**Background**

We supply household brands from our own tooling and assembly lines. Our customers ask for a round floor robot that sweeps, vacuums and mops in one pass and finds its way with a turning laser scanner (lidar). It is for homes with hard floors, rugs, pets and low furniture. We expect to build 60,000 a year and carry the tooling ourselves, so parts we can make count in our favour and bought units count against the margin.

**Goals**

- Pass under furniture with 110 mm of clearance, and turn on the spot between chair legs 380 mm apart (soft bristles may touch).
- Sweep to within 30 mm of the corner of a room.
- Suction of 4,000 Pa at full power, and 2.5 hours of cleaning per charge in the lightest mode.
- Drive at 0.25 m/s or more, and cross sills and carpet edges 8 mm high.
- Hold at least 250 ml of water and 500 ml of dust. Water and dirt together weigh 0.4 kg.
- Spread the water over the mop, and never drip while standing on parquet.
- Treat the floor with ultraviolet light, which must go out when the robot is lifted.
- Feel a bump on the front half, and tell left from right.
- Let the owner empty, fill and clean it without tools.

**Constraints**

- Dry mass at most 3.5 kg.
- Laser class 1 to IEC 60825-1.
- Works cost of 90 euros, bought units included.
- It must fit our existing station, which supplies 24 V from below through two contacts, 36 mm to each side of the centreline and 116 mm ahead of the body's centre. The station empties the dust from below through an opening 36 mm wide and 10 mm long, 101 mm behind the centre.
- Indoor use, with hair, grit and splashes.

---

## What the floor asks of the machine

At the mass limit with a full load the robot weighs 3.9 kg, or 38 N. I count a third of that, 13 N, on each drive wheel. A 65 mm wheel climbing an 8 mm edge has a lever of √(32.5² − 24.5²) = 21.4 mm, so it needs 13 N × 21.4 mm = 0.28 N·m.

A round body of 168 mm radius leaves 0.414 × 168 = 70 mm to the corner of a room. The side brushes must cover at least 40 mm of that.

## Fitting everything into a circle

| Choice | Taken | Rejected | Why it loses |
|---|---|---|---|
| Plan | Round, wheels on the diameter | Square nose of equal width | Its corners sweep 2 × 168 × 1.414 = 475 mm, and the gap is 380 mm |
| Dust and water | One unit in the rear bay | Two containers | A second bay, latch and set of guides, against the cost aim |
| Scanner | 39 mm ahead of centre | On the centre | Its fixed board hangs to z 48; the brush hood, fully raised, reaches z 48.6 |
| Wheel gearing | Three spur stages | Two stages for the same 56:1 | At 7.5:1, a 13-tooth pinion of module 0.8 needs a wheel 78 mm across, larger than the tyre |
| Wheel spring | Weaker than the load | Strong enough to carry the body | Body height and mop pressure would change with the water level |

The main brush lies just behind the axle line, the tank behind it, and the battery and main board ahead. The bumper is 336 mm across and the turret's cap stands at 96 mm. The scanner looks out through an 11 mm slot between the base ring and the cap. Three posts, each 3 mm wide, carry the cap and shade a little of every scan.

## Wheels that hang, and a body that doesn't

Each arm pivots 56 mm ahead of its axle and drops 30°, or 28 mm. Its spring pulls about 17 N on a 25.6 mm horn: 17 × 25.6 / 56 gives 7 to 8 N at the wheel. That is less than the weight on it, so the arm rests on its upper stop and the mop stays at one height.

The raised arm also holds a drop switch pressed, 0.8 mm past its trip point, with a peg 21.5 mm above the pivot. The switch lets go once the wheel has dropped 0.8 × 56 / 21.5 = 2.1 mm, and a little later for its own hysteresis, and cuts the lamp in hardware. A switch that the hanging arm pressed would leave the lamp lit until near the end of the 28 mm. Tipping the front may leave the wheels raised, so a comparator on each cliff sensor cuts the lamp too. The drives stop only if the drop lasts 1 s, as the wheels also drop 8 × 116 / 168 = 5.5 mm on leaving a sill, between the caster 116 mm ahead of them and the mop 52 mm behind. At 0.30 m/s the mop's rear edge, 52 + 113 = 165 mm behind the wheels, is past the sill 0.55 s after them.

The cost aim rules out a brushless motor in each wheel. A brushed 7 W motor at 4,900 rpm gives 13.6 mN·m, which 56:1 turns into 0.76 N·m before losses; as the motor can briefly give more, I count on a peak of 0.7. Grip is the tighter limit: at that edge the tyre needs a friction of 21.4 / 24.5 = 0.87, more than the 0.8 I count on. So its lugs run straight across: a gap of 6°, or 3.4 mm, lets a square edge sink 1.7 mm in and bear on the next lug's flank, where staggered lugs would always offer it a crown. At a 0.7 N·m snag the last pinion's tooth carries 0.7 / 0.0168 = 42 N. With a form factor of 0.3 that is 42 / (4.8 × 0.8 × 0.3) = 36 MPa, which acetal, yielding at some 65 MPa, stands for short loads. A 688 ball bearing carries the wheel side of the output and a plain bore the other end.

## The other drives

| Axis | Needed | Available |
|---|---|---|
| Main brush, 1,300 rpm | 0.05 N·m | 12 W at 8,000 rpm × 6.14 = 0.088 N·m |
| Side brush, 160 rpm | 0.03 N·m | 1.5 W at 160 rpm = 0.09 N·m |
| Scanner, 320 rpm | 0.002 N·m | 0.5 W at 2,800 rpm × 5.95 = 0.010 N·m |
| Blower, 30,000 rpm | 0.008 N·m, 25 W | Bought 40 W unit with its own driver |

The figures on the right are before gear and belt losses. The scanner's head turns on a 6804 bearing. Power and data reach it without contact, so no slip ring wears.

## Keeping the brush on the floor and the air in the duct

The brush unit floats from −1.5° to 7° about a pivot 42 mm ahead of the roller, which lifts the roller 5 mm. A rubber bellows with one deep fold joins its moving mouth to a fixed frame. Foam gaskets seal the frame and the intake duct to the tank.

Air passes the bin and filter, runs forward over the brush to the blower, turns behind the left wheel and leaves through a grille in the left wall. The blower stays out of the tank, so the dust bin can be rinsed and the tank carries no heavy motor. The price is a long path with openings as small as 13 × 15 mm.

## Water that must stop when the pump stops

The pump sits in the tank's dry upper room. A channel that forks twice feeds four holes at equal distance. The tank breathes through a valve that opens at 1 kPa; 40 mm of water gives only 0.4 kPa, so it can't siphon through the idle pump. But 3 K of warming adds 3 × 101 / 293 = 1 kPa to the shut-in air and may push water out, so the outlet needs a spring-loaded valve, which isn't in the model yet.

## Materials and processes at 60,000 a year

| Pieces | Material | Process, and what it asks |
|---|---|---|
| Chassis, shell, bumper, brush housing, ducts, hubs | ABS | Injection moulding; 0.6° draft on most walls, slides for side openings; the side brushes' barbs strip off once the core of their slot is drawn |
| Tank, deck, cover, flap | PC | Injection moulding; see-through for the level, deck welded on |
| Turret cage, lidar frame, rotor | PC | Injection moulding; slides for the slot and belt groove |
| Gears | Acetal against PA6 | Injection moulding; unlike plastics mesh at every stage |
| Arm covers, pivot cap, caster roller and bush | Acetal | Injection moulding; slides for the bush's barbs |
| Caster fork, brush gear cover | PA6 | Injection moulding |
| Tyres, roller blades | TPE | Tyres moulded over the hubs; blades slide into slots |
| Roller core | ABS | Extruded and sawn; one constant section |
| Bellows | EPDM | Pressed, and stripped off its core |
| Gaskets, pads, mop cloth | Foam, fabric | Die-cut |
| Contacts, charging pads | Brass | Stamped, nickel-plated |
| Caster stem | Steel | Cold-headed, zinc-plated |
| Springs | Stainless steel | Coiled |

Bought: motors, blower, pump, ranging core and its link, battery, lamp, filter, switches, sensors, bearings, glass, bristles and screws.

## Leads, assembly and service

Leads to the arms and brush unit have slack loops. Those to the top shell let it lift 60 mm before they are unplugged. The tank's pump connects through two sprung contacts.

The arms, brush unit, caster and scanner are built as units. The caster, arms, side drives, brush unit, blower, ducts and board go into the chassis from above or below. The arms hang while their drop switches go in. Then come the top shell, with the scanner hung in it, the bumper, and the battery from underneath.

The owner presses the latch 3.5 mm and pulls out the tank. The brush guard unsnaps to free the roller. The side brushes and the caster snap in, and pull out by hand at an estimated 12 and 20 N, where a screw and a clip inside the body would ask for tools. The battery door takes two screws.

## Check against the brief

| Target | Verdict |
|---|---|
| 110 mm clearance | Met: 96 mm |
| 380 mm gap | Met: 336 mm over the bumper |
| Corner within 30 mm | Met: the tufts reach 214 mm from the centre towards a corner at 238 mm, leaving about 23 mm |
| 4,000 Pa | Blower rated for it; at the brush mouth, to be tested, and a stronger blower fitted if leaks take too much |
| 2.5 h, lightest mode | 14.4 V × 3.2 Ah / 18 W = 2.56 h with a new pack; not shown, as 0.05 N·m at 1,300 rpm takes 6.8 W at the roller and the 18 W allow its motor 4. To be tested, and an aged pack will fall short, so a larger one is needed |
| 0.25 m/s | Met: 4,900 / 56 / 60 × π × 0.065 m = 0.30 m/s |
| 8 mm sill | Torque suffices, and the gaps between the lugs hook a square edge where friction alone, at 0.8 against 0.87, would slip; rounded edges, and the mop's drag, which asks for more than 0.87, to be tested. Missed all the same, as the side brush hubs, 4 mm above the floor, and the tank's front edge, 3 mm above it, may catch. Both need slopes that ride up the sill: the hubs' must get past the tufts' sockets, which reach down to 6 mm, and the tank's must start ahead of its flap's hinge, 5.3 mm above the floor. Both are then to be tested |
| 250 ml water, 500 ml dust | Met: about 300 and 600 ml |
| 0.4 kg load | Met: included in the 38 N |
| Even water, no drip | To be tested, once the outlet has its valve |
| Ultraviolet light out when lifted | Met for a lift: a drop of 2.1 mm at either wheel, plus the switch's hysteresis, cuts the lamp in hardware. When the front tips, the cliff sensors cut it in hardware; at what height they do so, and whether dark rugs set them off too, is to be tested |
| Ultraviolet effect | To be tested: a 9 mm opening passes a spot in 30 ms. Even if all its 0.5 W became light, 58 × 9 mm would get 2.9 mJ/cm²; LEDs give under a tenth of that, and bacteria take a few, so the lamp must be far stronger or the pass slower |
| Bump sensing | Two switches, 50° to each side; flank hits to be tested |
| Care without tools | Met: the tank, filter, mop, roller, side brushes and caster all come out by hand |
| 3.5 kg dry | Met: 3.1 kg |
| Laser class 1 | Specified for the bought ranging core; its maker's report to IEC 60825-1 must confirm it, also with the head stalled |
| Station | Pads and port lie at the given places. The port's flap, 42 × 20 mm, opens downward and may cover a station mouth of 36 × 10 mm: to be tried there, and if so remade, with a smaller port, to pass through it |
| 90 euros | Not costed, which must be done before release; brushed motors, moulded gears and the single tank serve it |
| Hair, grit and splashes | Not shown: the cooling slots in the underside are open; to be tested, with baffles or seals added where anything gets in |

Two trade-offs and a doubt remain. The lightest mode runs the blower at 45% of its speed, far below full suction. The mop's rear rises at 12°, so only about three fifths of the cloth lies on the floor. The bellows resists the roller with an estimated 2 N/mm at first, which is much against a brush unit of about 2.5 N; how well it follows the floor must be tested, and the fold thinned if it lags.

## A sill that can still stop it

The model that follows doesn't yet have the slopes on the side brush hubs and the tank's front edge. They hold up its release, because the brief asks for the sill. So does the test of the lamp when the front tips, because its light harms eyes and skin. The outlet valve, the larger battery, the lamp's strength, the port's flap and the costing are open too.

design.py (build123d, millimetres) builds the pieces and their assembly, and ends with product, the parts list, where each made piece names the folder of its shop programs. Its other words: bodies: what moves as one, the first standing still; joins: how the copies of a body hold; joints: a tree, each at 0 in the pose drawn; stops: copies that meet at the end of a range; couples: gears, screws, belts and cables; followers: pushed along until they touch; rolls: how it runs on the floor; springs: their two ends; cables: drawn only; order: each copy with the way it comes from, and how far; show: about six seconds of the product at work; along: threaded on before the wire is fixed; slings: cloth or cord fast to two bodies; limbs: a latch, tab or flap that bends as part of its piece; yearly: how many are made in a year; spec: the ratings, loads, sizes and flows of such a product; drives: what moves each axis; tools: tool points with their payload. Part 1 of 4:

FILE: design.py
"""Robot vacuum and mop with a lidar turret. x is right, y forward, z up; the origin is on the floor under the body's centre."""

import math
from functools import cache

from build123d import *


# Moulding
DRAFT, CASE_DRAFT = 0.6, 1
SLOPE = math.tan(math.radians(DRAFT))
WALL, THIN, CASE = 2.5, 2, 1.6  # large shells, middle pieces, gear cases
GLUE = 0.06  # play in a glued seat
FAR = 200  # past the edge of every piece

# Thread-forming screws
BIG_PILOT, BIG_CLEAR, BIG_BOSS = 2.3, 3.2, 6
SMALL_PILOT, SMALL_CLEAR, SMALL_BOSS, HEAD_SINK = 1.7, 2.5, 4.6, 1.9

# Body
RADIUS = 165
UNDER = 10  # floor clearance
FLOOR = UNDER + WALL
SEAM = 22  # lower edge of top shell and bumper
LEDGE = SEAM + WALL
DECK = 70.5
CEILING = DECK - WALL
GROOVE_R, RIM_TOP = 156, 72.5
SHELL_END = 1  # where the side walls end
GLASS_D, GLASS_T, GLASS_TOP = 300, 3, 74
TAPE_T, TAPE_R, TAPE_W, TAPE_ARC = 0.5, 141, 12, 80
NOSE_R, NOSE_STEP_R, NOSE_SKIRT = 160, 153.5, 60  # the body behind the bumper
SHELL_SCREWS = [(128, -78), (144, -50), (72, 124)]  # and their mirror images
WELL_TOP, WELL_D, WELL_BORE = 46, 11, 7.4
RIB_X, RIB_Y = 82, 65  # floor ribs
VENT_R, VENT_FIRST, VENT_STEP, VENTS = (151.5, 158.5), 4.5, 1.8, 7  # slots in the bevel, which cool the body
GRILLE_Y, GRILLE_STEP, GRILLE_SLOT, GRILLE_Z, GRILLE_SLOTS = -41, 4.7, 2.9, (41.5, 65), 8  # the exhaust, in the left wall

# Bumper
BUMPER_R, BUMPER_END, BUMPER_TRAVEL = 168, 6, 4
BUMPER_SWAY, LIP_LOW = 2.9, DECK + 0.45  # it also gives way to each side, and as far back
END_X, HOOK_X, HOOK_Y = 157, 161.7, BUMPER_END + WALL  # its end walls, and the hooks that hold them
NOTCH_X, NOTCH_Y, TOOTH_W, TOOTH_TIP = 157.5, 12.3, 1.6, 0.5  # a tooth on each end wall rests in its hook's 90 degree notch, which centres the bumper
NOOK_X = END_X - BUMPER_SWAY - 0.4
STRIP_R, STRIP_T = 158, 3.5
STRIP_SCREW_R, STRIP_BOSS, STRIP_SCREWS = 163.4, 5.4, (-68, -36, 0, 36, 68)  # degrees from the nose
WINDOW_X, WINDOW_Z = 138, (43, 57)
PUSH_X, PUSH_Z, PUSH_SEAT, PUSH_PAD, PUSH_D = 28, 34.5, 140, 158.5, 6  # return springs
BUMP_ANGLE, BUMP_R = 50, 155  # a hit on one flank trips that side's switch, and one on the nose both
SWITCH_PEGS, SWITCH_T = 6.5, 5.8  # hole pitch and thickness of a subminiature microswitch
PEG_LENGTH = SWITCH_T + 1.7

# Turret and lidar
TURRET_Y = 39
CAP_D, CAP_TOP, CAP_LOW = 73, 96, 86.5
DISC_D, DISC_T = 70, 0.5
RING_D, RING_TOP = 77, 75.3
POST_W, POST_R, POST_ANGLES = 3, 31.2, (0, 120, 240)  # degrees from the nose
HEAD_D, HEAD_LOW, HEAD_TOP = 60, 70, 92
PLATE_LOW, PLATE_TOP = 59.5, 61.5  # lidar frame
LUG_R, LUG_ANGLES = 45, (45, 135, 240, 300)
SPIN_MOTOR_R, SPIN_MOTOR_ANGLE, SPIN_MOTOR_HOLES = 52, 12, 8
BELT_Z, BELT_D, BIG_PULLEY_R, SMALL_PULLEY_R = 65.3, 1.5, 29.3, 4.3
HEAD_BEARING_Z, HEAD_SCREW_R, HEAD_SCREW_ANGLES = 56, 17, (90, 210, 330)
LENS_X, LENS_Z, CODE_R, CODE_TEETH = 13, 80, 24.2, 15

# Tank
TANK_X, TANK_FRONT, FLARE_Y, FLARE = 100, -48.7, -78, 42.5  # the flare meets the rim 51 degrees from the latch
TANK_LOW, TANK_RAMP_Y, TANK_RAMP = 3, -112, 12
TANK_SEAM, TANK_DECK, TANK_TOP = 45, 47, 64.5
TANK_CEILING = TANK_TOP - THIN
WING_Y, WING_TOP, WING_RIBS = -66, 21.5, (-78, -88, -98)
GRIP_X, GRIP_Y, GRIP_TOP = 37, -150, 22.5  # finger recess
LATCH_X, LATCH_LOW, LATCH_TOP, LATCH_TRAVEL = 18.3, 43.5, 59.7, 3.5
POCKET_X, LATCH_SPRING_Y, LATCH_SPRING_D = 21.5, -155, 7
CATCH_X, CATCH_Y, OVERTRAVEL = 13, (-157.5, -151), 1  # a ramp of 30 degrees; the tank can be pushed this far past home
RAIL_PLAY, EAR_X, EAR_Y = 0.2, (119, 124), -86  # rails carry the tank's front, and two ears its rear
TICK_ANGLE, TICK_LONG, TICK_SHORT, TICK_LOW, TICK_STEP, TICKS = 42.5, 5.4, 2.8, 17.5, 4.4, 6  # the tank holds 300 ml up to its deck
TANK_SCREWS = [(44, -149), (114, -108), (88, -57.5)]  # and their mirror images
FILL_AT, FILL_D, TAIL_AT = (92, -106), 18, (67, -133)
SCOOP_X, SCOOP_Y, SCOOP_R, SCOOP_FLOOR = 87.3, (-84, -72), 7.5, 58.5  # a finger's room under the plug's tab
LABEL_Y, LABEL = -95, (90, 44, 0.2)  # the label's field in the cover
DUST_X, DUST_REAR, SILL = 75, -128, 13  # 600 ml
PORT, PORT_FLAP, PORT_Y = (36, 10), (42, 20, 1.2), -101  # where the station empties the bin
DRIP_STRIP, DRIP_D, DRIP_PITCH, DRIP_ROWS = (184, 19, 0.4), 0.8, 56, (-68, -73, -78)  # the channel forks twice, so all four holes lie equally far from the pump
FILTER_X, FILTER_REAR, FILTER_T = 15, -92, 6
FLAP_Y, FLAP_SEAL_T = TANK_FRONT + 1.2, 2  # the flap's inner face
FLAP_AXIS, FLAP_TOP, KNUCKLE_R, FLAP_PIN_D = (FLAP_Y + 1.2, 7.5), 49.4, 2.2, 2
FLAP_TAB_X, FLAP_TAB_TOP, FLAP_TAB_LEAN = (47, 71), 62, 6
TONGUE_X, TONGUE_Z, KEEPER_Y, SNAP_BEND = (DUST_X - 3.6, DUST_X - 2.2), (33, 40.5), -59, 4  # the flap's snaps
PUMP_X, OUTLET_Y, PICKUP_Y, HOSE_LENGTH, VALVE_AT = -87, DRIP_ROWS[0], -78, 7, (-96, -112)
HOSE_D, HOSE_WALL, PUMP_TOP = 4, 1, TANK_DECK + 13
PIPE_SEAT, PIPE_STEP, PICKUP_LOW = HOSE_D - 0.2, TANK_DECK - HOSE_LENGTH - 1, TANK_LOW + THIN + 2  # the moulded pipes that the pump's hose sleeves plug into
CONTACT_X, CONTACT_W, CONTACT_LOW, BRASS = (-93, -83), 6, 36, 0.4
CLOTH_T, CLOTH_FRONT, CLOTH_R = 3, -52, 164.5
HOOK_TAPE, EDGE_TAPE = (36, 8, 1), (190, 8, 1)  # the long one holds the cloth's leading edge
BAY_Y, BAY_PLAY, BAY_SLACK, BAY_TOP, STEP_Y = -42, 0.5, 0.7, 65, -64.5

# Wheel modules
WHEEL_D, WHEEL_W, HUB_D, LUGS = 65, 18, 55, 24
AXLE_Z = WHEEL_D / 2
ARM_X, ARM_DROP = 124, 30  # the arm's inner face; degrees
WHEEL_STAGES = [(0.5, 12, 52), (0.6, 12, 48), (0.8, 13, 42)]  # module, pinion, wheel: 56 to 1
SHIFT = 0.3
SHAFTS = [sum(m * (a + b) / 2 for m, a, b in WHEEL_STAGES[:k]) for k in range(4)]
ARM_LENGTH = SHAFTS[3]
ARM_SPLIT, ARM_DOME = 6, 16
ARM_SCREWS = [(26, 19.5), (26, -19.5), (79, 0)]
SLEEVE_D, SLEEVE_LENGTH, TRUNNION_D = 28, 24, 6
STOP_R, STOP_D, HORN_R = 24, 6, 25.6
WHEEL_MOTOR_HOLES = 8.5
WHEEL_MOTOR_ENTRY, BRUSH_MOTOR_ENTRY, SPIN_MOTOR_ENTRY = 2, 3, 1.5  # how far a screw may enter a 370, 385 and 300 motor
WHEEL_SCREW_SEAT = 4 - WHEEL_MOTOR_ENTRY  # for an M3 x 4
HEXAGON = 6.5  # across the flats of the wheels' and side brushes' drive ends
PIT_X, PIT_Y, PIT_NECK = (100.5, 145.5), (-37, 73), (134.5, 51.5)  # the wheel's well
HOUSING_TOP, ROOF_Y, ANCHOR_Y, ANCHOR_PEG_Y, PULL_D = 50, 32, -32.4, -34.4, 6.5
HOUSING_SCREWS = [(141, -32.5), (148.4, -8), (96.5, 37)]
DROP_SWITCH_AT, DROP_PEG = (118.6, 68.9), (-4, 21.5)  # the raised arm holds the switch 0.8 mm past its trip point

# Main brush
ROLLER_Y, ROLLER_D, ROLLER_X, CORE_D = -10, 40, 76, 20
ROLLER_Z = ROLLER_D / 2
VEE, BLADE_T = 3.5, 1.6
SLOT_Z, SLOT_W, SLOT_NECK, SLOT_PLAY = (7.3, 8.6), 4, 1.9, 0.15  # the core's four T-slots
DOG_R, DOG_T, DOG_HUB, DOG_PLAY, DOG_ANGLES = 3.8, 1.8, (5.6, 4.6), 0.45, (0, 90, 180, 270)  # the cross that drives the roller
HOOD_R, HOOD_X, HOOD_LOW = 23.5, 84, 8
FLOAT_AXIS, FLOAT, FLOAT_ARM_X, FLOAT_PIN_D, CAP_SCREW_X = (32, 18), (-1.5, 7), (22, 25), 4.2, 7
REST_Y = (-29, -21)
REST_Z = FLOOR + (FLOAT_AXIS[0] - REST_Y[0]) * math.tan(math.radians(-FLOAT[0]))  # the lug that the housing hangs on in the air
MOUTH_X, MOUTH_Z, MOUTH_END = 30, (28, 40), -35.5
FRAME_X, FRAME_Y, FRAME_LOW, GUIDE_TOP = 43, (-42.5, -41.1), 14, 36  # the frame at the end of the bellows
SNAP_X, SNAP_Z, SQUEEGEE_Y = 52, 17, -29
GUARD_KEY_X, GUARD_KEY_TOP = (68, 72), 11.5  # it stops the guard if that is offered the wrong way round
GUARD_LIP_X, GUARD_LIP_Y, FINGER_Y, FINGER_TOP = (30, 47), 23.5, 35.5, 18  # the guard's lip, and the finger recess over it
OPENING_Y = 19
BRUSH_STAGES = [(0.5, 12, 68), (0.8, 24, 26)]  # 6.1 to 1
IDLER_AT, BRUSH_MOTOR_AT, BRUSH_MOTOR_HOLES, GEAR_LINE = 20, 40, 8, 45
GEARBOX_DEPTH, GEARBOX_SCREWS = 12.6, [(8.5, 25), (14, -23), (56.5, 0)]

# Side brushes and caster
SIDE_AT, SIDE_MOTOR_X, SIDE_EARS, SIDE_EAR_Z = (96, 98), 69, [(62, 115), (91, 80)], 20
SIDE_REACH, TUFT_ROOT, TUFT_ANGLES, TUFT_Z = 77, 28, (0, 120, 240), 6  # the tips sweep 5 mm past the bumper's flank and 7 past its nose
CASTER_Y, TRAIL, CASTER_D, CASTER_W, FORK_R, FORK_TOP, SOCKET_TOP = 124, 8, 20, 16, 18.8, 29, 40
BUSH_FLANGE, BUSH_D, BUSH_CATCH = 1.2, 12, 37.5  # the caster's bush, which snaps over the rim of its socket
SKID_LOW, SKID_NOSE = 2.5, 11.8  # the fork's cheeks lift the caster over a sill at 30 degrees

# Air
BLOWER_AT, BLOWER_Z, BLOWER_MOTOR_D, INLET_D = (-61, 42), (16, 31, 49.2), 30, 28
DUCT_X, DUCT_Z, DUCT_BORE_Z, DUCT_REAR, DUCT_POSTS = 18, (51.2, 63.8), (53, 62), TANK_FRONT + 2, [(-61, 75), (-34, 25)]
FOAM_T, MOUTH_GASKET_T = 3, 4
SNOUT_ANGLE, SNOUT_Y, SNOUT_AT, SNOUT = -108, 23.5, (-88, 40.2), (13, 15)  # the blower's mouth, which faces the rear
EXHAUST_X, EXHAUST_Y, EXHAUST_WALL, EXHAUST_POST = (-100, -79.5), SNOUT_Y - 1.9, 1.4, (-94.5, -12)
EXHAUST_FOOT, EXHAUST_RAMP, EXHAUST_TURN_Y, EXHAUST_REAR = 29, (18, 2.5), -29, -62
PLENUM_X, PLENUM_Y, PLENUM_LOW = -146, (-44, -4), 38  # where the exhaust widens behind its grille

# Electrics
PACK, PACK_Y = (70, 37, 37), 78
DOOR_X, DOOR_W, DOOR_SCREWS, DOOR_BOSS = (-50, 60), 44, [(-44, 72), (55, 72)], 1
LEAD_X, LEAD_Y = 50.5, (65, 88)  # the pocket in which the pack is plugged in from below
PACK_TOP = FLOOR + PACK[2] + 1.4
BOARD_X, BOARD_Y, BOARD_CORNER, BOARD_Z, BOARD_T = 76, (80, 130), 22, 55.5, 1.6
BOARD_POSTS = [(46, 92), (15, 121)]
EYE_R, EYE_ANGLES, EYE_Z, EYE_BOARD, EYE_T = 149, (-48, -19, 0, 19, 48), 47, (28, 14), 1.2
EYE_SOCKET, TOUCH_SOCKET, PACK_SOCKET = (7.8, -3.8), (-14, -4), (43, 84)
SOCKETS = {  # on the main board: x, y, and the way that the mouth faces in degrees, or None if it faces up
    "brush": (54, BOARD_Y[0], -90), "speaker": (62, BOARD_Y[0], -90), "lidar": (20, BOARD_Y[0], -90),
    "lamp": (-22, BOARD_Y[0], -90), "blower": (-44, BOARD_Y[0], -90), "switch": (-56, BOARD_Y[0], -90), "pump": (-63, BOARD_Y[0], -90),
    "dock": (-5, BOARD_Y[1], 90), "touch": (14, 107, None), "wall": (53, 106.5, None), "eye 3": (6, 126, None), "eye 2": (-42, 126, None), "eye 4": (42, 126, None),
    **{name: (side * x, y, way if way is None else 90 - 90 * side) for side, hand, eye in ((1, "right", "eye 5"), (-1, "left", "eye 1")) for name, x, y, way in (
        (f"{hand} wheel", BOARD_X, 90, 0), (f"{hand} sweeper", BOARD_X, 103, 0), (eye, 60, 112, None), (f"{hand} outer cliff", 54, 119, None), (f"{hand} inner cliff", 31, 126, None), (f"{hand} bump", 23, 126, None))},
}
TOUCH_Y, TOUCH_BOARD, TOUCH_T, KEY_X, KEY_D = 112, (50, 20), 1, 12, 10
RADIO_AT, ANTENNA_AT = (-3, 91), (-45, 92)
CLIFFS, CLIFF = [(52, 132), (116, 81)], (14, 8, 12)
WALL_EYE_AT, WALL_EYE = (155.2, 24), (14, 8, 8)  # it follows a wall on the right
PAD_AT, PAD, PAD_LEG = (36, 116), 16, 6
LAMP_Y, LAMP, QUARTZ = 46, (56, 8, 4), (62, 12, 1)
LAMP_LEAD = (-24, LAMP_Y)
SPEAKER_AT, SPEAKER_D, ROCKER_AT, ROCKER_Z = (70, 43), 28, (-120, -50), 15.5


# ---------------------------------------------------------------- sketches and features

PLANES = {"Z": (Plane.XY, 1), "X": (Plane.YZ, 1), "Y": (Plane.XZ, -1)}


def polar(r, angle, about=(0, 0)):
    return about[0] + r * math.cos(math.radians(angle)), about[1] + r * math.sin(math.radians(angle))


def both(points):
    """The points and their mirror images on the left."""
    return [(side * x, y) for x, y in points for side in (1, -1)]


def outline(*points):
    """A closed polygon; a third number rounds that corner."""
    face = Face(Wire.make_polygon([p[:2] for p in points]))
    for x, y, r in (p for p in points if len(p) == 3):
        face = face.fillet_2d(r, [face.vertices().sort_by_distance((x, y, 0))[0]])
    return face if face.normal_at().Z > 0 else -face


def rect(x0, x1, y0, y1, r=0):
    return outline(*[(x, y, r) if r else (x, y) for x, y in ((x0, y0), (x1, y0), (x1, y1), (x0, y1))])


def centred(at, w, h, r=0):
    return rect(at[0] - w / 2, at[0] + w / 2, at[1] - h / 2, at[1] + h / 2, r)


def pair(face):
    return [face, face.mirror(Plane.YZ)]


def disc(d, at=(0, 0)):
    return Face(Wire.make_circle(d / 2, Plane((*at, 0))))


def discs(d, points):
    return [disc(d, at) for at in points]


def hexagon(flats):
    return outline(*[polar(flats / math.sqrt(3), 60 * k) for k in range(6)])


def wrapped(a, ra, b, rb):
    """Two circles and the tangents that join them."""
    way = math.degrees(math.atan2(b[1] - a[1], b[0] - a[0]))
    turn = math.degrees(math.acos((ra - rb) / math.dist(a, b)))
    p, q, r, s = polar(ra, way + turn, a), polar(ra, way - turn, a), polar(rb, way - turn, b), polar(rb, way + turn, b)
    return Face(Wire([Edge.make_three_point_arc(p, polar(ra, way + 180, a), q), Edge.make_line(q, r), Edge.make_three_point_arc(r, polar(rb, way, b), s), Edge.make_line(s, p)]))


def sector(r0, r1, a0, a1):
    arcs = [Edge.make_three_point_arc(*[polar(r, a) for a in (a0, (a0 + a1) / 2, a1)]) for r in (r0, r1)]
    return Face(Wire([*arcs, *[Edge.make_line(polar(r0, a), polar(r1, a)) for a in (a0, a1)]]))


def around(face, angles):
    return [face.rotate(Axis.Z, a) for a in angles]


def teeth(module, count, shift=0, gap_first=False):
    """A 20 degree involute spur gear, thinned for a backlash of 0.2 module. A tooth lies on +x, or a gap on -x."""
    pitch, angle = module * count / 2, math.radians(20)
    base, tip, root = pitch * math.cos(angle), pitch + module * (1 + shift), pitch - module * (1.25 - shift)
    involute = lambda a: math.tan(a) - a
    half = lambda r: math.degrees((math.pi / 2 + 2 * shift * math.tan(angle) - 0.1) / count + involute(angle) - involute(math.acos(min(base / r, 1))))
    low = base if base > root + 0.1 else root
    radii, edges = (low, (max(low, base) + tip) / 2, tip), []
    for k in range(count):
        at = 360 * k / count + (180 + 180 / count if gap_first else 0)
        for side in (-1, 1):
            edges.append(Edge.make_three_point_arc(*[polar(r, at + side * half(r)) for r in radii]))
            if low > root:
                edges.append(Edge.make_line(polar(root, at + side * half(low)), polar(low, at + side * half(low))))
        edges.append(Edge.make_line(polar(tip, at - half(tip)), polar(tip, at + half(tip))))
        edges.append(Edge.make_line(polar(root, at + half(low)), polar(root, at + 360 / count - half(low))))
    return Face(Wire(edges))


def prisms(sketch, start, end, draft=DRAFT, way="Z"):
    """The sketch extruded along an axis, true to size at start and narrowing toward end."""
    plane, sign = PLANES[way]
    base, length, solids = plane.offset(sign * start), sign * (end - start), []
    for face in [f for s in (sketch if isinstance(sketch, list) else [sketch]) for f in s.faces()]:
        solid = Solid.extrude(base * face, base.z_dir * length)
        if draft:
            sides = [f for f in solid.faces() if abs(f.normal_at().dot(base.z_dir)) < 0.5]
            solid = solid.draft(sides, base if length > 0 else -base, draft)
        solids.append(solid)
    return solids


def pad(sketch, start, end, draft=DRAFT, way="Z"):
    add(prisms(sketch, start, end, draft, way))


def pocket(sketch, start, end, draft=DRAFT, way="Z"):
    add(prisms(sketch, start, end, draft, way), mode=Mode.SUBTRACT)


def keep(sketch, start, end, draft=DRAFT, way="Z"):
    add(prisms(sketch, start, end, draft, way), mode=Mode.INTERSECT)


def holes(d, points, start, end, way="Z"):
    pocket(discs(d, points), start, end, 0, way)


def spun(*profile):
    """A profile of (r, z) revolved about z, with its seam toward the rear."""
    return Solid.revolve(Plane.XZ * outline(*profile), 360, Axis.Z).rotate(Axis.Z, -90)


def turned(*profile, mode=Mode.ADD):
    with BuildSketch(Plane.XZ) as section:
        add(outline(*profile))
    revolve(section.sketch, Axis.Z, mode=mode)


def pilots(points, mouth, floor, d=BIG_PILOT):
    """Holes for thread-forming screws, with a lead-in."""
    into = math.copysign(1, floor - mouth)
    hole = spun((0, mouth), (d / 2 + 0.3, mouth), (d / 2 + 0.03, mouth + 0.4 * into), (d / 2 + 0.03 - abs(floor - mouth) * SLOPE, floor), (0, floor))
    add([Pos(*at) * hole for at in points], mode=Mode.SUBTRACT)


def seat(d, mouth, floor, at=(0, 0), lead=0.3):
    """A bore with a lead-in chamfer at its mouth."""
    into = math.copysign(1, floor - mouth)
    add(Pos(*at) * spun((0, mouth), (d / 2 + lead, mouth), (d / 2, mouth + lead * into), (d / 2, floor), (0, floor)), mode=Mode.SUBTRACT)


def crush_ribs(r0, r1, start, end, count):
    """Narrow ribs without draft, which give a pressed bearing its grip."""
    # They stand 0.15 higher until the bearing crushes them, and are drawn as crushed
    half = math.degrees(0.5 / r0)
    return prisms([sector(r0, r1, a - half, a + half) for a in range(15, 360, 360 // count)], start, end, 0)


def bearing_seat(d, mouth, floor, place=Location()):
    into = math.copysign(1, floor - mouth)
    bore = spun((0, mouth), (d / 2 + 0.5, mouth), (d / 2 + 0.2, mouth + 0.3 * into), (d / 2 + 0.12, floor), (0, floor))
    add(place * bore.cut(*crush_ribs(d / 2 - 0.04, d / 2 + 1, floor - min(abs(floor - mouth) - 0.6, 5.4) * into, floor, 6)), mode=Mode.SUBTRACT)


def ahead(r, angle):
    """A place on the front arc: x along the rim, y outward, the angle from the nose toward the right."""
    return Rot(0, 0, -angle) * Pos(0, r, 0)


def spot(place, x=0, y=0):
    return tuple((place * Pos(x, y, 0)).position)[:2]


# ---------------------------------------------------------------- body


def two_halves(front, rear, y, start, end):
    """A body of revolution with one profile ahead of y and another behind it."""
    with BuildPart() as body:
        add(spun(*rear))
        keep(rect(-FAR, FAR, -FAR, y), start, end)
        add(spun(*front))
    return body.part


def bay_outline(grow=0, front=BAY_Y):
    """The tank's plan short of the rim: straight sides that flare out toward the rear."""
    x, y = TANK_X + grow, FLARE_Y + grow * math.tan(math.radians((90 - FLARE) / 2))
    far = polar(80, -FLARE, (x, y))
    return outline((x, front), (x, y), far, (far[0], -FAR), (-far[0], -FAR), (-far[0], far[1]), (-x, y), (-x, front))


def bay_room(grow, front=BAY_Y):
    """The bay's plan, whose flares stand back so that the tank can pass home."""
    return Pos(0, BAY_SLACK) * bay_outline(grow, front - BAY_SLACK)


def lead_in(x, y, z, rise):
    """Two wedges that open a guide's mouth: from x[0] to x[1] on each side, and from y[0] to nothing at y[1]."""
    wedge = outline((y[0], z + rise), (y[1], z), (y[1], z - rise), (y[0], z - rise))
    return [prisms(wedge, side * x[0], side * x[1], 0, "X")[0] for side in (1, -1)]


def finger_recess():
    return prisms(rect(GUARD_LIP_X[0] - 2, GUARD_LIP_X[1] + 2, OPENING_Y - 4, FINGER_Y), UNDER, FINGER_TOP)


def grille():
    return [centred((GRILLE_Y + k * GRILLE_STEP, sum(GRILLE_Z) / 2), GRILLE_SLOT, GRILLE_Z[1] - GRILLE_Z[0], 1) for k in range(GRILLE_SLOTS)]


def hook_face(x):
    return x, NOTCH_Y - abs(x - NOTCH_X)


def pit_outline(inset=0):
    """The right wheel's well, which narrows beside the motor."""
    x0, x1, y0, y1 = PIT_X[0] + inset, PIT_X[1] - inset, PIT_Y[0] + inset, PIT_Y[1] - inset
    return outline((x0, y0), (x1, y0), (x1, PIT_NECK[1] - inset), (PIT_NECK[0] - inset, PIT_NECK[1] - inset), (PIT_NECK[0] - inset, y1), (x0, y1))


def pack_outline(grow=0):
    """The battery's well with the pocket for its lead."""
    x, y, lead = PACK[0] / 2 + 0.6 + grow, PACK[1] / 2 + 0.6 + grow, LEAD_X + grow
    r, y0, y1 = 0.5 + grow, LEAD_Y[0] - grow, LEAD_Y[1] + grow
    return outline((-x, PACK_Y - y, r), (x, PACK_Y - y, r), (x, y0), (lead, y0, r), (lead, y1, r), (x, y1), (x, PACK_Y + y, r), (-x, PACK_Y + y, r))


def door_outline(grow=0):
    return rect(DOOR_X[0] - grow, DOOR_X[1] + grow, PACK_Y - DOOR_W / 2 - grow, PACK_Y + DOOR_W / 2 + grow, 3 + grow)


@cache
def chassis_skin():
    front = [(0, UNDER), (148, UNDER), (NOSE_STEP_R - 0.1, 15), (NOSE_STEP_R, SEAM + 0.2), (NOSE_R, SEAM + 0.2), (NOSE_R, LEDGE), (0, LEDGE)]
    rear = [(0, UNDER), (154, UNDER, 6), (RADIUS - 0.4, 18.5, 3), (RADIUS - 0.2, SEAM), (RADIUS - 2.8, SEAM), (RADIUS - 2.8, LEDGE), (0, LEDGE)]
    return two_halves(front, rear, SHELL_END, LEDGE + 1, UNDER - 1)


def make_chassis():
    inner = NOSE_STEP_R - WALL
    room = two_halves([(0, FLOOR), (147, FLOOR), (inner - 0.2, 16), (inner, LEDGE + 1), (0, LEDGE + 1)], [(0, FLOOR), (153, FLOOR), (160, 18.2), (160.1, LEDGE + 1), (0, LEDGE + 1)], SHELL_END - WALL, LEDGE + 2, UNDER)
    low = UNDER + 1
    wall_x = TANK_X + BAY_PLAY
    wells, posts, guide = both(SHELL_SCREWS), [*DUCT_POSTS, EXHAUST_POST], TANK_SEAM - RAIL_PLAY
    with BuildPart() as chassis:
        add(chassis_skin())
        add(room, mode=Mode.SUBTRACT)
        # walls, wells and posts that stand on the floor
        with BuildPart(mode=Mode.PRIVATE) as works:
            pad(rect(-FAR, FAR, -FAR, STEP_Y + WALL), low, LEDGE)
            keep(disc(2 * (RADIUS - 3.5)), UNDER, LEDGE, 0)
            pad(rect(-wall_x - 3, wall_x + 3, FLARE_Y + 2, BAY_Y + 3), low, guide)
            pad([*pair(rect(EAR_X[0] + 1, EAR_X[1] - 1, EAR_Y - 14, EAR_Y + 6)), *pair(rect(EAR_X[0] + 2, EAR_X[1] + 2, EAR_Y + 4, EAR_Y + 7))], low, guide)  # posts for the tank's ears, tied to the wells
            pad(rect(CONTACT_X[1] + 1, wall_x - 1, BAY_Y - 1, BAY_Y + 3), low, DUCT_Z[0])
            pad(pair(pit_outline()), low, AXLE_Z)
            pad(discs(BIG_BOSS + 0.4, both(HOUSING_SCREWS)), low, AXLE_Z)
            ties = centred((PIT_X[0], HOUSING_SCREWS[2][1]), 4, 4), centred((PIT_X[1] + 0.5, HOUSING_SCREWS[1][1]), 3, 4.6), centred((PIT_X[0] + 1.5, PIT_Y[0] - 1), 2.4, 4)
            pad([face for tie in ties for face in pair(tie)], low, AXLE_Z)  # to the bosses and the bulkhead
            pad(discs(WELL_D, wells), low, WELL_TOP)
            pad(door_outline(WALL), low, FLOOR + WALL)
            pad(pack_outline(WALL), low, PACK_TOP + WALL)
            pad(discs(SMALL_BOSS + 0.8, DOOR_SCREWS), low, FLOOR + 8.5)
            pad(disc(2 * FORK_R + 7.6, (0, CASTER_Y)), low, FORK_TOP + WALL)
            pad(disc(BUSH_D + 4.4, (0, CASTER_Y)), FORK_TOP, BUSH_CATCH)
            pad(discs(7.8, both(BOARD_POSTS)), low, BOARD_Z)
            pad(discs(7.4, posts), low, DUCT_Z[0])
            pad(rect(GUARD_LIP_X[0] - 3.7, GUARD_LIP_X[1] + 3.7, OPENING_Y, FINGER_Y + 1.7), low, FINGER_TOP + THIN)
            pad(discs(SMALL_BOSS + 0.4, both(SIDE_EARS)), low, SIDE_EAR_Z)
            pad(disc(BLOWER_MOTOR_D + 9.4, BLOWER_AT), low, 26)
            pad(disc(SPEAKER_D + 3.4, SPEAKER_AT), low, FLOOR + 3)
            pad(centred((0, LAMP_Y), QUARTZ[0] + 3, LAMP[1] + 6, 2), low, UNDER + 9)
            pad(centred(ROCKER_AT, 27, 21, 3), low, ROCKER_Z + THIN)
            pad([centred(at, CLIFF[0] + 3.4, CLIFF[1] + 3.4, 1.5) for at in both(CLIFFS)], low, FLOOR + 7)
            pad(pair(rect(FLOAT_ARM_X[0] - 4, FLOAT_ARM_X[0] - 0.3, FLOAT_AXIS[0] - 4.6, FLOAT_AXIS[0] + 4.6)), low, FLOAT_AXIS[1] + 2.3)
            pad(discs(SMALL_BOSS + 0.4, both([(CAP_SCREW_X, FLOAT_AXIS[0])])), low, FLOAT_AXIS[1] + 2.3)
            pad(pair(rect(PUSH_X - 5.4, PUSH_X + 5.4, PUSH_SEAT - 2.2, PUSH_SEAT + 12.7)), low, PUSH_Z + 4)
            pad([*pair(rect(PACK[0] / 2 + 2, PIT_X[0] + 1, RIB_Y - 0.7, RIB_Y + 0.7)), *pair(rect(RIB_X - 0.7, RIB_X + 0.7, RIB_Y, 124))], low, FLOOR + 2.7, 0)
            add(chassis_skin().fuse(*prisms(disc(2 * NOSE_R), LEDGE - 0.5, CEILING, 0)), mode=Mode.INTERSECT)
        add(works.part)
        # the tank's bay, and the raised corners over its wings
        pocket(bay_room(BAY_PLAY), UNDER, CEILING, -DRAFT)
        add([*lead_in((TANK_X, wall_x + 4), (FLARE_Y + 1, FLARE_Y + 6), guide, -1.5), *lead_in(EAR_X, (EAR_Y - 13.5, EAR_Y - 9), guide, -1.5)], mode=Mode.SUBTRACT)
        pocket(rect(-FAR, FAR, -FAR, STEP_Y), UNDER, SEAM)
        pad(pair(rect(FRAME_X - 2, FRAME_X + 2.5, FRAME_Y[0] - 1.6, BAY_Y + 1)), UNDER, GUIDE_TOP)
        pocket(rect(2 - FRAME_X, FRAME_X - 2, BAY_Y - 3, BAY_Y + 4), FRAME_LOW + 3, CEILING, -DRAFT)
        pocket(rect(-FRAME_X - 0.15, FRAME_X + 0.15, FRAME_Y[0] - 0.15, FRAME_Y[1]), FRAME_LOW, CEILING, -DRAFT)
        pocket(centred((sum(CONTACT_X) / 2, BAY_Y + 1), 14, 8), CONTACT_LOW, CEILING, -DRAFT)
        # wheel wells with their openings, saddles and stop notches
        pocket(pair(pit_outline(THIN + 0.3).cut(*discs(BIG_BOSS + 0.4, HOUSING_SCREWS[:1]))), FLOOR, AXLE_Z + 1, -DRAFT)
        x0, x1, y0 = PIT_X[0] + THIN + 0.3, PIT_X[1] - THIN - 0.3, PIT_Y[0] + THIN + 0.3
        pocket(pair(outline((x0, y0), (ARM_X - 0.5, y0), (ARM_X - 0.5, -27.5), (x1, -27.5), (x1, 47), (x1 - 11.5, 47), (x1 - 11.5, 55), (ARM_X - 1.5, 55), (ARM_X - 1.5, 41), (x0, 41))), UNDER, FLOOR + 0.5, 0)
        for side in (1, -1):
            holes(SLEEVE_D + 0.3, [(ARM_LENGTH, AXLE_Z)], side * (PIT_X[0] - 1), side * (PIT_X[0] + 3), "X")
            holes(TRUNNION_D + 0.3, [(ARM_LENGTH, AXLE_Z)], side * (PIT_NECK[0] - 3), side * (PIT_NECK[0] + 1), "X")
            pocket(wrapped(FLOAT_AXIS, FLOAT_PIN_D / 2 + 0.15, (FLOAT_AXIS[0], FLOAT_AXIS[1] + 4), FLOAT_PIN_D / 2 + 0.3), side * (FLOAT_ARM_X[0] - 5), side * FLOAT_ARM_X[0], 0, "X")
        stop_low = AXLE_Z - STOP_R * math.sin(math.radians(ARM_DROP)) - STOP_D / 2
        pocket(pair(rect(PIT_X[1] - 3, PIT_X[1] + 1, ARM_LENGTH - STOP_R - 3.6, ARM_LENGTH - STOP_R + 7)), stop_low, AXLE_Z + 1, -DRAFT)
        # brush opening, battery well, caster well, screw wells
        pocket(outline((-HOOD_X - 3.5, BAY_Y + 3), (PIT_X[0], BAY_Y + 3), (PIT_X[0], 26), (HOOD_X - 2, 26), (HOOD_X - 2, 22), (60, 22), (60, OPENING_Y), (-HOOD_X - 3.5, OPENING_Y)), UNDER, FLOOR, 0)
        add(finger_recess(), mode=Mode.SUBTRACT)
        pocket(door_outline(), UNDER, FLOOR, 0)
        holes(7.8, DOOR_SCREWS, FLOOR, FLOOR + DOOR_BOSS)
        pocket(pack_outline(), UNDER, PACK_TOP)
        pocket(rect(PACK[0] / 2 + 0.8, LEAD_X - 0.8, BOARD_Y[0] - 1, LEAD_Y[1] - 0.7), PACK_TOP, PACK_TOP + WALL, 0)
        pocket(disc(2 * FORK_R + 2.6, (0, CASTER_Y)), UNDER, FORK_TOP)
        seat(BUSH_D + 0.2, FORK_TOP, BUSH_CATCH, (0, CASTER_Y), 0.5)
        pocket(discs(WELL_BORE, wells), UNDER, WELL_TOP - WALL)
        holes(BIG_CLEAR, wells, WELL_TOP - WALL, WELL_TOP)
        pocket(discs(4.2, both(BOARD_POSTS)), UNDER, BOARD_Z - 10)
        pocket(discs(4, posts), UNDER, DUCT_Z[0] - 8)
        pilots(both(BOARD_POSTS), BOARD_Z, BOARD_Z - 10)
        pilots(posts, DUCT_Z[0], DUCT_Z[0] - 8, SMALL_PILOT)
        pocket(discs(3.4, both(HOUSING_SCREWS)), UNDER, AXLE_Z - 9)
        pilots(both(HOUSING_SCREWS), AXLE_Z, AXLE_Z - 9)
        pilots(both(SIDE_EARS), SIDE_EAR_Z, FLOOR, SMALL_PILOT)
        pilots(both([(CAP_SCREW_X, FLOAT_AXIS[0])]), FLOAT_AXIS[1] + 2.3, FLOOR, SMALL_PILOT)
        pilots(DOOR_SCREWS, FLOOR + DOOR_BOSS, FLOOR + 7, SMALL_PILOT)
        # seats of blower, speaker, lamp, switch, sensors, pads and springs
        pocket(disc(BLOWER_MOTOR_D + 5, BLOWER_AT), FLOOR, 27, -DRAFT)
        seat(SPEAKER_D + 0.1, FLOOR + 3, FLOOR, SPEAKER_AT)
        pocket([centred((SPEAKER_AT[0], SPEAKER_AT[1] + y), w, 2.6, 1) for y, w in ((-8.4, 13), (-4.2, 20), (0, 22), (4.2, 20), (8.4, 13))], UNDER, FLOOR, -DRAFT)
        pocket(centred((0, LAMP_Y), QUARTZ[0] + 0.4, QUARTZ[1] + 0.4), UNDER, UNDER + QUARTZ[2], 0)
        pocket(centred((0, LAMP_Y), LAMP[0] + 2, LAMP[1] + 1), UNDER, UNDER + 7)
        holes(4, [LAMP_LEAD], UNDER + 7, UNDER + 9)
        pocket(centred(ROCKER_AT, 23, 17, 1), UNDER, ROCKER_Z)
        pocket(centred(ROCKER_AT, 19.2, 12.9), ROCKER_Z, ROCKER_Z + THIN, 0)
        pocket([centred(at, CLIFF[0] + GLUE, CLIFF[1] + GLUE) for at in both(CLIFFS)], FLOOR - 1, FLOOR + 7, -DRAFT)
        pocket([centred(at, CLIFF[0] - 2, CLIFF[1] - 2) for at in both(CLIFFS)], UNDER, FLOOR, 0)
        pocket([centred((x, y + way * (PAD / 2 - 0.2)), PAD_LEG + 0.3, 1.2) for x, y in both([PAD_AT]) for way in (1, -1)], UNDER, FLOOR, 0)
        holes(13, both([SIDE_AT]), UNDER, FLOOR)
        pocket(pair(rect(PUSH_X - 3.2, PUSH_X + 3.2, PUSH_SEAT, PUSH_SEAT + 7)), PUSH_Z - PUSH_D / 2, PUSH_Z + 5, -DRAFT)
        pocket(pair(rect(PUSH_X - 6, PUSH_X + 6, PUSH_SEAT + 6, PUSH_PAD)), PUSH_Z - PUSH_D / 2, PUSH_Z + 5, -DRAFT)  # here the spring may bend aside
        pocket([face for x in (-1.9, 1.9) for face in pair(centred((PUSH_X + x, PUSH_SEAT + 4), 2, 7.4))], FLOOR + 2, PUSH_Z, -DRAFT)
        pad([centred((WALL_EYE_AT[0] - 2.4, WALL_EYE_AT[1] + side * (WALL_EYE[0] + GLUE + CASE) / 2), 4, CASE) for side in (1, -1)], LEDGE, LEDGE + 5)
        pad(discs(2, [spot(ahead(BUMP_R, a), x) for a in (BUMP_ANGLE, -BUMP_ANGLE) for x in (SWITCH_PEGS / 2, -SWITCH_PEGS / 2)]), LEDGE, LEDGE + PEG_LENGTH, 0)
        # room for the bumper's bosses and end walls, whichever way it is struck, and the cooling slots
        stop = STRIP_SCREW_R - STRIP_BOSS / 2 - BUMPER_TRAVEL - 0.05
        pocket(around(outline((-7, stop), (7, stop), (13, NOSE_R + 1), (-13, NOSE_R + 1)), STRIP_SCREWS), SEAM, LEDGE + 1, 0)
        pocket(pair(rect(NOOK_X, FAR, SHELL_END, NOTCH_Y + 0.7)), LEDGE + 1, SEAM, -DRAFT)
        slots = around(rect(*VENT_R, -1.2, 1.2), [-VENT_FIRST - k * VENT_STEP for k in range(VENTS)])
        pocket([face for slot in slots for face in pair(slot)], UNDER, SEAM, -DRAFT)
    return chassis.part


@cache
def shell_skin():
    front = [(0, DECK), (NOSE_R - 3, DECK), (NOSE_R - 0.7, DECK - 0.9), (NOSE_R - 0.2, SEAM), (0, SEAM)]
    rear = [(0, DECK), (GROOVE_R, DECK), (GROOVE_R, RIM_TOP, 0.4), (RADIUS - 0.5, DECK + 0.4, 1.6), (RADIUS, SEAM), (0, SEAM)]
    return two_halves(front, rear, SHELL_END, SEAM, GLASS_TOP)


def lidar_lugs():
    return [polar(LUG_R, a) for a in LUG_ANGLES]


def make_top_shell():
    inner = RADIUS - WALL
    room = two_halves([(0, CEILING), (NOSE_R - 3.2, CEILING), (NOSE_R - 2.7, SEAM), (0, SEAM)], [(0, CEILING), (GROOVE_R + 2.2, CEILING), (GROOVE_R + 2.2, CEILING + 1.5), (inner - 0.5, CEILING + 0.6), (inner, SEAM), (0, SEAM)], SHELL_END - WALL, SEAM, GLASS_TOP)
    root = CEILING + 1
    lugs = [(x, y + TURRET_Y) for x, y in lidar_lugs()]
    eyes = [ahead(EYE_R, a) for a in EYE_ANGLES]
    with BuildPart() as shell:
        add(shell_skin())
        add(room, mode=Mode.SUBTRACT)
        # the bay's walls, which leave a groove for the tank's rails
        with BuildPart(mode=Mode.PRIVATE) as bay:
            pad(bay_room(BAY_PLAY + WALL, TANK_FRONT), DECK - 0.5, SEAM)
            keep(disc(2 * inner + 2), SEAM, DECK, 0)
            pocket(bay_room(BAY_PLAY - 0.3, BAY_Y + 5), DECK, SEAM, -DRAFT)
            pocket([rect(-FAR, FAR, FLARE_Y, 0), rect(-TANK_X - 3.6, TANK_X + 3.6, FLARE_Y - 8, 0), *pair(rect(EAR_X[0] - 0.8, EAR_X[1] + 0.8, EAR_Y - 18, EAR_Y))], SEAM, TANK_DECK + RAIL_PLAY)
            add([*lead_in((TANK_X - 1, TANK_X + 3.3), (FLARE_Y - 4, FLARE_Y + 6), TANK_DECK + RAIL_PLAY, 2), *lead_in((EAR_X[0] - 0.5, EAR_X[1] + 0.5), (EAR_Y - 15, EAR_Y - 8), TANK_DECK + RAIL_PLAY, 1.5)], mode=Mode.SUBTRACT)
        add(bay.part)
        pocket(bay_room(BAY_PLAY - 0.3) & rect(-FAR, FAR, -FAR, -100), BAY_TOP, SEAM - 1, -DRAFT)
        pocket(disc(2 * inner), SEAM, LEDGE, 0)
        pocket(rect(-FAR, FAR, NOTCH_Y + 2.6, FAR), SEAM, NOSE_SKIRT)
        # a nook on each side, in which the bumper's end wall moves, and the notched hook ahead of it
        tip, front = hook_face(NOTCH_X + TOOTH_TIP / 2 + BUMPER_SWAY), NOTCH_Y + 2.3
        pad(pair(outline((NOOK_X - WALL, SHELL_END - WALL), (NOSE_R - 1.5, SHELL_END - WALL), (NOSE_R - 1.5, front), (END_X - 1, front), (NOOK_X - WALL, HOOK_Y + 1.2))), root, LEDGE)
        pad(pair(outline((NOSE_R - 1.8, HOOK_Y), (HOOK_X, HOOK_Y), (HOOK_X, front, 2.4), (NOSE_R - 1.8, front))), LEDGE, CEILING - 2)
        pocket(pair(outline((NOOK_X, SHELL_END), (HOOK_X + 1, SHELL_END), (HOOK_X + 1, tip[1]), tip, hook_face(NOTCH_X), hook_face(NOOK_X))), SEAM, GLASS_TOP, -DRAFT)
        pad(pair(centred((PUSH_X, PUSH_SEAT + 4), 2.2, 6)), root, PUSH_Z + PUSH_D / 2 + 0.4)  # keep the bumper's springs in their troughs
        pocket(pair(rect(PUSH_X - 5.4, PUSH_X + 5.4, PUSH_PAD - 1.9, FAR)), DECK, NOSE_SKIRT - 1)  # flats that let the springs' cups pass
        # ribs over the tank, and the keeper for its catch
        ribs = [rect(x - 0.7, x + 0.7, -math.sqrt(GROOVE_R**2 - x * x), TANK_FRONT - 3) for x in range(-90, 91, 20) if abs(x) > 20]
        ribs += [rect(-w, w, y - 0.7, y + 0.7) for y, w in ((-52, 101), (-72, 101), (-92, 116), (-112, 108), (-132, 82))]
        pad(ribs, CEILING, BAY_TOP, 0)
        pad(rect(-CATCH_X - 3, CATCH_X + 3, CATCH_Y[0] - 1.9, CATCH_Y[0] - 0.15), DECK, BAY_TOP)
        pad([rect(x - 0.7, x + 0.7, 1.9 - RADIUS, CATCH_Y[0] - 1) for x in (-CATCH_X + 1, 0, CATCH_X - 1)], DECK, BAY_TOP)  # the catch can't rise short of the keeper
        # walls that close the wheel wells
        x0, x1, y0 = *PIT_X, PIT_Y[0]
        wall = outline((x0, y0), (ARM_X, y0), (ARM_X, y0 + 1.6), (x0 + 1.6, y0 + 1.6), (x0 + 1.6, ROOF_Y), (ARM_X - 1, ROOF_Y), (ARM_X - 1, ROOF_Y + 1.6), (x0, ROOF_Y + 1.6))
        pad([wall, wall.mirror(Plane.YZ) & rect(-FAR, 0, EXHAUST_TURN_Y + 0.5, FAR)], root, HOUSING_TOP + 0.5)  # on the left the exhaust duct is the rear wall
        pad(pair(rect(x1 - 1.6, x1, y0, ROOF_Y)), root, HOUSING_TOP + 0.5)
        pad(pair(centred((ARM_X + HORN_Z, ANCHOR_PEG_Y), 7, 1.6)), root, AXLE_Z + HORN_R + 4.3)  # keeps the wheel spring on its peg
        pad(centred((BLOWER_AT[0], ROLLER_Y), 2 * DUCT_X - 4, 1.6), root, DUCT_Z[1] + 0.1)  # backs the duct where the brush housing strikes it
        # bosses
        pad(discs(BIG_BOSS + 0.5, both(SHELL_SCREWS)), root, WELL_TOP)
        pilots(both(SHELL_SCREWS), WELL_TOP, CEILING)
        pad(discs(SMALL_BOSS + 0.4, lugs), root, PLATE_TOP + THIN)
        pilots(lugs, PLATE_TOP + THIN, DECK - 1, SMALL_PILOT)
        pad([eye * disc(SMALL_BOSS + 0.5) for eye in eyes], root, EYE_Z + EYE_T)
        pad([eye * rect(-0.85, 0.85, 0, EYE_BOARD[1] / 2 - 0.4) for eye in eyes], root, EYE_Z + EYE_T)
        pad([eye * rect(-0.6, 0.6, EYE_BOARD[1] / 2 - 2, EYE_BOARD[1] / 2 - 0.7) for eye in eyes], EYE_Z + EYE_T, EYE_Z, 0)
        pilots([spot(eye) for eye in eyes], EYE_Z + EYE_T, CEILING - 1, SMALL_PILOT)
        # openings for exhaust, turret and touch board
        pocket(grille(), -FAR, PLENUM_X - 4, 0, "X")
        holes(RING_D + 0.8, [(0, TURRET_Y)], CEILING, DECK)
        pocket(centred((0, TOUCH_Y), TOUCH_BOARD[0] + 0.6, TOUCH_BOARD[1] + 0.6, 2), CEILING, DECK, 0)
    return shell.part


def make_glass():
    with BuildPart() as glass:
        turned((0, 0), (GLASS_D / 2, 0), (GLASS_D / 2, GLASS_T - 0.6), (GLASS_D / 2 - 0.6, GLASS_T), (0, GLASS_T))
        holes(RING_D + 1.6, [(0, TURRET_Y)], 0, GLASS_T)
    return glass.part


def tape_outline():
    return sector(TAPE_R - TAPE_W / 2, TAPE_R + TAPE_W / 2, 90 - TAPE_ARC / 2, 90 + TAPE_ARC / 2)


def make_glass_tape():
    with BuildPart() as tape:
        extrude(tape_outline(), TAPE_T, dir=(0, 0, 1))
    return tape.part


def make_battery_door():
    with BuildPart() as door:
        pad(door_outline(-0.25), 0, WALL, 0)
        pad(discs(7.4, DOOR_SCREWS), WALL, WALL + DOOR_BOSS, 0)
        holes(SMALL_CLEAR, DOOR_SCREWS, 0, WALL + DOOR_BOSS)
        holes(4.8, DOOR_SCREWS, 0, HEAD_SINK)
        pocket(centred((0, PACK_Y), 50, 22, 2), 0, 0.3, 0)  # label field
    return door.part


# ---------------------------------------------------------------- bumper


def strip_screws():
    return [spot(ahead(STRIP_SCREW_R, a)) for a in STRIP_SCREWS]


def bumper_wall(z, inset=0):
    return BUMPER_R - inset - (z - SEAM) * SLOPE, z


@cache
def bumper_skin():
    with BuildPart() as skin:
        add(spun((0, SEAM), (BUMPER_R, SEAM), (*bumper_wall(DECK + 1.2), 1.6), (GROOVE_R, GLASS_TOP, 0.5), (GROOVE_R, DECK + 0.2), (0, DECK + 0.2)))
        keep(rect(-FAR, FAR, BUMPER_END, FAR), SEAM, GLASS_TOP + 1)
    return skin.part


def window_outline(grow=0):
    return rect(-WINDOW_X - grow, WINDOW_X + grow, WINDOW_Z[0] - grow, WINDOW_Z[1] + grow, 3 + grow)


def make_bumper():
    with BuildPart() as bumper:
        add(bumper_skin())
        with BuildPart(mode=Mode.PRIVATE) as room:
            add(spun((0, SEAM), bumper_wall(SEAM, WALL), bumper_wall(DECK - 1.1, WALL), (NOSE_R + 1.5, DECK + 0.2), (GROOVE_R - 1, LIP_LOW), (0, LIP_LOW)))
            tooth = [hook_face(x) for x in (END_X + TOOTH_W, NOTCH_X + TOOTH_TIP / 2, NOTCH_X - TOOTH_TIP / 2, END_X)]
            pocket(pair(outline((END_X, 0), (FAR, 0), (FAR, HOOK_Y), (END_X + TOOTH_W, HOOK_Y), *tooth)), SEAM, GLASS_TOP, -DRAFT)  # the end walls, whose teeth the hooks hold
        add(room.part, mode=Mode.SUBTRACT)
        pad(discs(STRIP_BOSS, strip_screws()), SEAM + 8, SEAM)
        pilots(strip_screws(), SEAM, SEAM + 6.5, SMALL_PILOT)
        # cups for the springs, each over a ramp that presses its spring in as the bumper comes down
        with BuildPart(mode=Mode.PRIVATE) as cups:
            pad(pair(rect(PUSH_X - 1.2, PUSH_X + 1.2, SEAM, PUSH_Z + 4)), BUMPER_R, PUSH_PAD, way="Y")
            keep(outline((BUMPER_R - 3, SEAM), (PUSH_PAD, PUSH_Z - 3.5), (PUSH_PAD, DECK), (FAR, DECK), (FAR, SEAM)), -FAR, FAR, 0, "X")
            side = [(3.3, 3.3), (3.3, -1.5), (4, -4), (4.9, -4), (4.9, 4.9)]
            hood = outline(*[(PUSH_X + x, PUSH_Z + z) for x, z in side], *[(PUSH_X - x, PUSH_Z + z) for x, z in side[::-1]])
            pad(pair(hood), BUMPER_R - 1, PUSH_PAD - 1.5, way="Y")
            keep(disc(2 * BUMPER_R - 2), SEAM, DECK, 0)
        add(cups.part)
        # chamfers that pass over the switches' levers, and the wall sensor's port
        ease = Solid.revolve(Plane.XZ * outline((NOSE_R, SEAM), bumper_wall(SEAM, 1.4), bumper_wall(SEAM + 3, WALL + 0.1), (NOSE_R, SEAM + 3)), 10, Axis.Z)
        add([ease.rotate(Axis.Z, 85 + a) for a in (BUMP_ANGLE, -BUMP_ANGLE)], mode=Mode.SUBTRACT)
        pocket(rect(NOOK_X, FAR, WALL_EYE_AT[1] - 7, WALL_EYE_AT[1] + 7 + BUMPER_TRAVEL), SEAM, LEDGE + WALL_EYE[1] + 1)
        pocket(window_outline(), 80, FAR, way="Y")
    return bumper.part


def make_bumper_window():
    low, high = WINDOW_Z[0] - 4, WINDOW_Z[1] + 4
    ring = lambda a, b: spun(bumper_wall(low, a), bumper_wall(high, a), bumper_wall(high, b), bumper_wall(low, b))
    with BuildPart() as window:
        add(ring(1, WALL + 0.5))
        keep(window_outline(-0.15), 80, FAR, way="Y")
        with BuildPart(mode=Mode.PRIVATE) as flange:
            add(ring(WALL + 0.05, WALL + 1.3))
            keep(window_outline(3), 80, FAR, 0, "Y")
        add(flange.part)
    return window.part


def make_bumper_strip():
    with BuildPart() as strip:
        add(spun((STRIP_R, SEAM), (STRIP_R, SEAM - 2), (STRIP_R + 1.5, SEAM - STRIP_T), (BUMPER_R - 1.5, SEAM - STRIP_T), (BUMPER_R, SEAM - 2), (BUMPER_R, SEAM)))
        keep(rect(-FAR, FAR, BUMPER_END, FAR), SEAM + 1, UNDER)
        holes(SMALL_CLEAR, strip_screws(), SEAM - STRIP_T, SEAM)
        holes(4.8, strip_screws(), SEAM - STRIP_T, SEAM - 1.6)
    return strip.part


# ---------------------------------------------------------------- turret and lidar, about the turret's axis

SPIN_MOTOR = polar(SPIN_MOTOR_R, SPIN_MOTOR_ANGLE)
SPIN_MOTOR_SCREWS = [polar(SPIN_MOTOR_HOLES, SPIN_MOTOR_ANGLE + a, SPIN_MOTOR) for a in (90, -90)]

SPIN_SCREW_SEAT = PLATE_LOW + 3 - SPIN_MOTOR_ENTRY  # for an M2 x 3
HEAD_SCREWS = [polar(HEAD_SCREW_R, a) for a in HEAD_SCREW_ANGLES]
CAGE_R = CAP_D / 2 - THIN
LINK_D, LINK_STUB_D, LINK_BOARD_D, LINK_BOARD_Z = 12.4, 5, 24, (48, 49.5)  # two pot cores feed the head, and an infrared diode sends its ranges down their bore
LINK_Z, LINK_GAP, LINK_BORE = 63.5, 1, 3
LINK_SCREWS = [polar(9, a) for a in (30, 150, 270)]


def make_turret_cage():
    r, ring, roof = CAP_D / 2, RING_D / 2, CAP_TOP - DISC_T
    with BuildPart() as cage:
        turned((0, roof), (DISC_D / 2 + 0.1, roof), (DISC_D / 2 + 0.1, CAP_TOP), (r - 0.1, CAP_TOP, 0.9), (r, CAP_LOW + 0.3), (CAGE_R, CAP_LOW), (CAGE_R - 0.1, roof - THIN), (0, roof - THIN))
        turned((CAGE_R, RING_TOP), (CAGE_R + 0.5, RING_TOP), (ring, GLASS_TOP + 0.2), (ring + 0.15, PLATE_TOP), (ring - 1.8, PLATE_TOP), (ring - 1.95, GLASS_TOP - 1.5), (CAGE_R, GLASS_TOP - 1.2))
        pad(around(rect(-POST_W / 2, POST_W / 2, POST_R, r - 0.2), POST_ANGLES), roof - 1, DECK)
        pad(around(rect(0.3 - POST_W / 2, POST_W / 2 - 0.3, CAGE_R, ring - 1), POST_ANGLES), GLASS_TOP - 0.5, DECK)
        lugs = [wrapped(polar(ring + 3, a), 4.2, polar(LUG_R, a), 4) for a in LUG_ANGLES]
        pad(lugs, PLATE_TOP, PLATE_TOP + THIN, 0)
        holes(SMALL_CLEAR, lidar_lugs(), PLATE_TOP, PLATE_TOP + THIN)
        pocket(around(rect(25, 45, -17.8, 17.8), [SPIN_MOTOR_ANGLE]), PLATE_TOP, BELT_Z + 2)  # the belt's way
    return cage.part


def make_cap_disc():
    with BuildPart() as plate:
        Cylinder(DISC_D / 2, DISC_T, align=(Align.CENTER, Align.CENTER, Align.MIN))
    return plate.part


def make_lidar_frame():
    with BuildPart() as frame:
        pad([disc(RING_D + 2), wrapped((0, 0), 22, SPIN_MOTOR, 13), *[wrapped(polar(30, a), 7, polar(LUG_R, a), 4.5) for a in LUG_ANGLES]], PLATE_LOW, PLATE_TOP, 0)
        pad(disc(36.4), PLATE_LOW, HEAD_BEARING_Z - 2)
        pad(disc(36.4), PLATE_TOP, HEAD_BEARING_Z + 6.5, 0)
        bearing_seat(32, HEAD_BEARING_Z + 6.5, HEAD_BEARING_Z)  # 6804 bearing, pressed in
        holes(29, [(0, 0)], HEAD_BEARING_Z, HEAD_BEARING_Z - 0.5)
        pad(discs(SMALL_BOSS + 0.2, LINK_SCREWS), HEAD_BEARING_Z - 2, LINK_BOARD_Z[1])
        pilots(LINK_SCREWS, LINK_BOARD_Z[1], HEAD_BEARING_Z, SMALL_PILOT)
        holes(LINK_D + 0.2, [(0, 0)], HEAD_BEARING_Z - 2, HEAD_BEARING_Z)
        holes(SMALL_CLEAR, lidar_lugs(), PLATE_LOW, PLATE_TOP)
        holes(6.3, [SPIN_MOTOR], PLATE_LOW, PLATE_TOP)
        holes(2.2, SPIN_MOTOR_SCREWS, PLATE_LOW, PLATE_TOP)
        holes(4.4, SPIN_MOTOR_SCREWS, SPIN_SCREW_SEAT, PLATE_TOP)
        pocket(centred((0, -CODE_R), 4 + GLUE, 4 + GLUE), PLATE_LOW, PLATE_TOP, 0)
    return frame.part


def belt_groove(r):
    """One side of a pulley with the groove for the round belt, upward."""
    return (r + 1.2, BELT_Z - 1.2), (r, BELT_Z - 0.4), (r, BELT_Z + 0.4), (r + 1.2, BELT_Z + 1.2)


def make_lidar_rotor():
    shoulder, rim, low = HEAD_BEARING_Z + 7, BIG_PULLEY_R + 1.2, BELT_Z - 2
    with BuildPart() as rotor:
        turned(((LINK_STUB_D + GLUE) / 2, HEAD_LOW), ((LINK_STUB_D + GLUE) / 2, HEAD_LOW - THIN), (8.05, HEAD_LOW - THIN), (8.35, HEAD_BEARING_Z), (9.4, HEAD_BEARING_Z), (9.7, HEAD_BEARING_Z + 0.3), (9.88, shoulder), (11.4, shoulder), (11.5, HEAD_LOW - THIN),
               (rim - 2.8, HEAD_LOW - THIN), (rim - 2.7, low), (rim, low), *belt_groove(BIG_PULLEY_R), (rim - 0.1, HEAD_LOW))
        add(crush_ribs(9, 10.04, HEAD_BEARING_Z + 0.6, shoulder, 6))
        step = 360 / CODE_TEETH
        pad([sector(CODE_R - 0.6, CODE_R + 0.6, k * step, (k + (0.3 if k == 0 else 0.5)) * step) for k in range(CODE_TEETH)], HEAD_LOW - THIN, HEAD_LOW - 5, 0)  # one short tooth marks zero
        pad(discs(SMALL_BOSS, HEAD_SCREWS), HEAD_LOW - 1, shoulder + 0.5)
        pilots(HEAD_SCREWS, HEAD_LOW, shoulder, SMALL_PILOT)
    return rotor.part


@cache
def hood_skin():
    return spun((0, HEAD_LOW), (HEAD_D / 2, HEAD_LOW), (HEAD_D / 2 - 0.25, HEAD_TOP, 2), (0, HEAD_TOP))
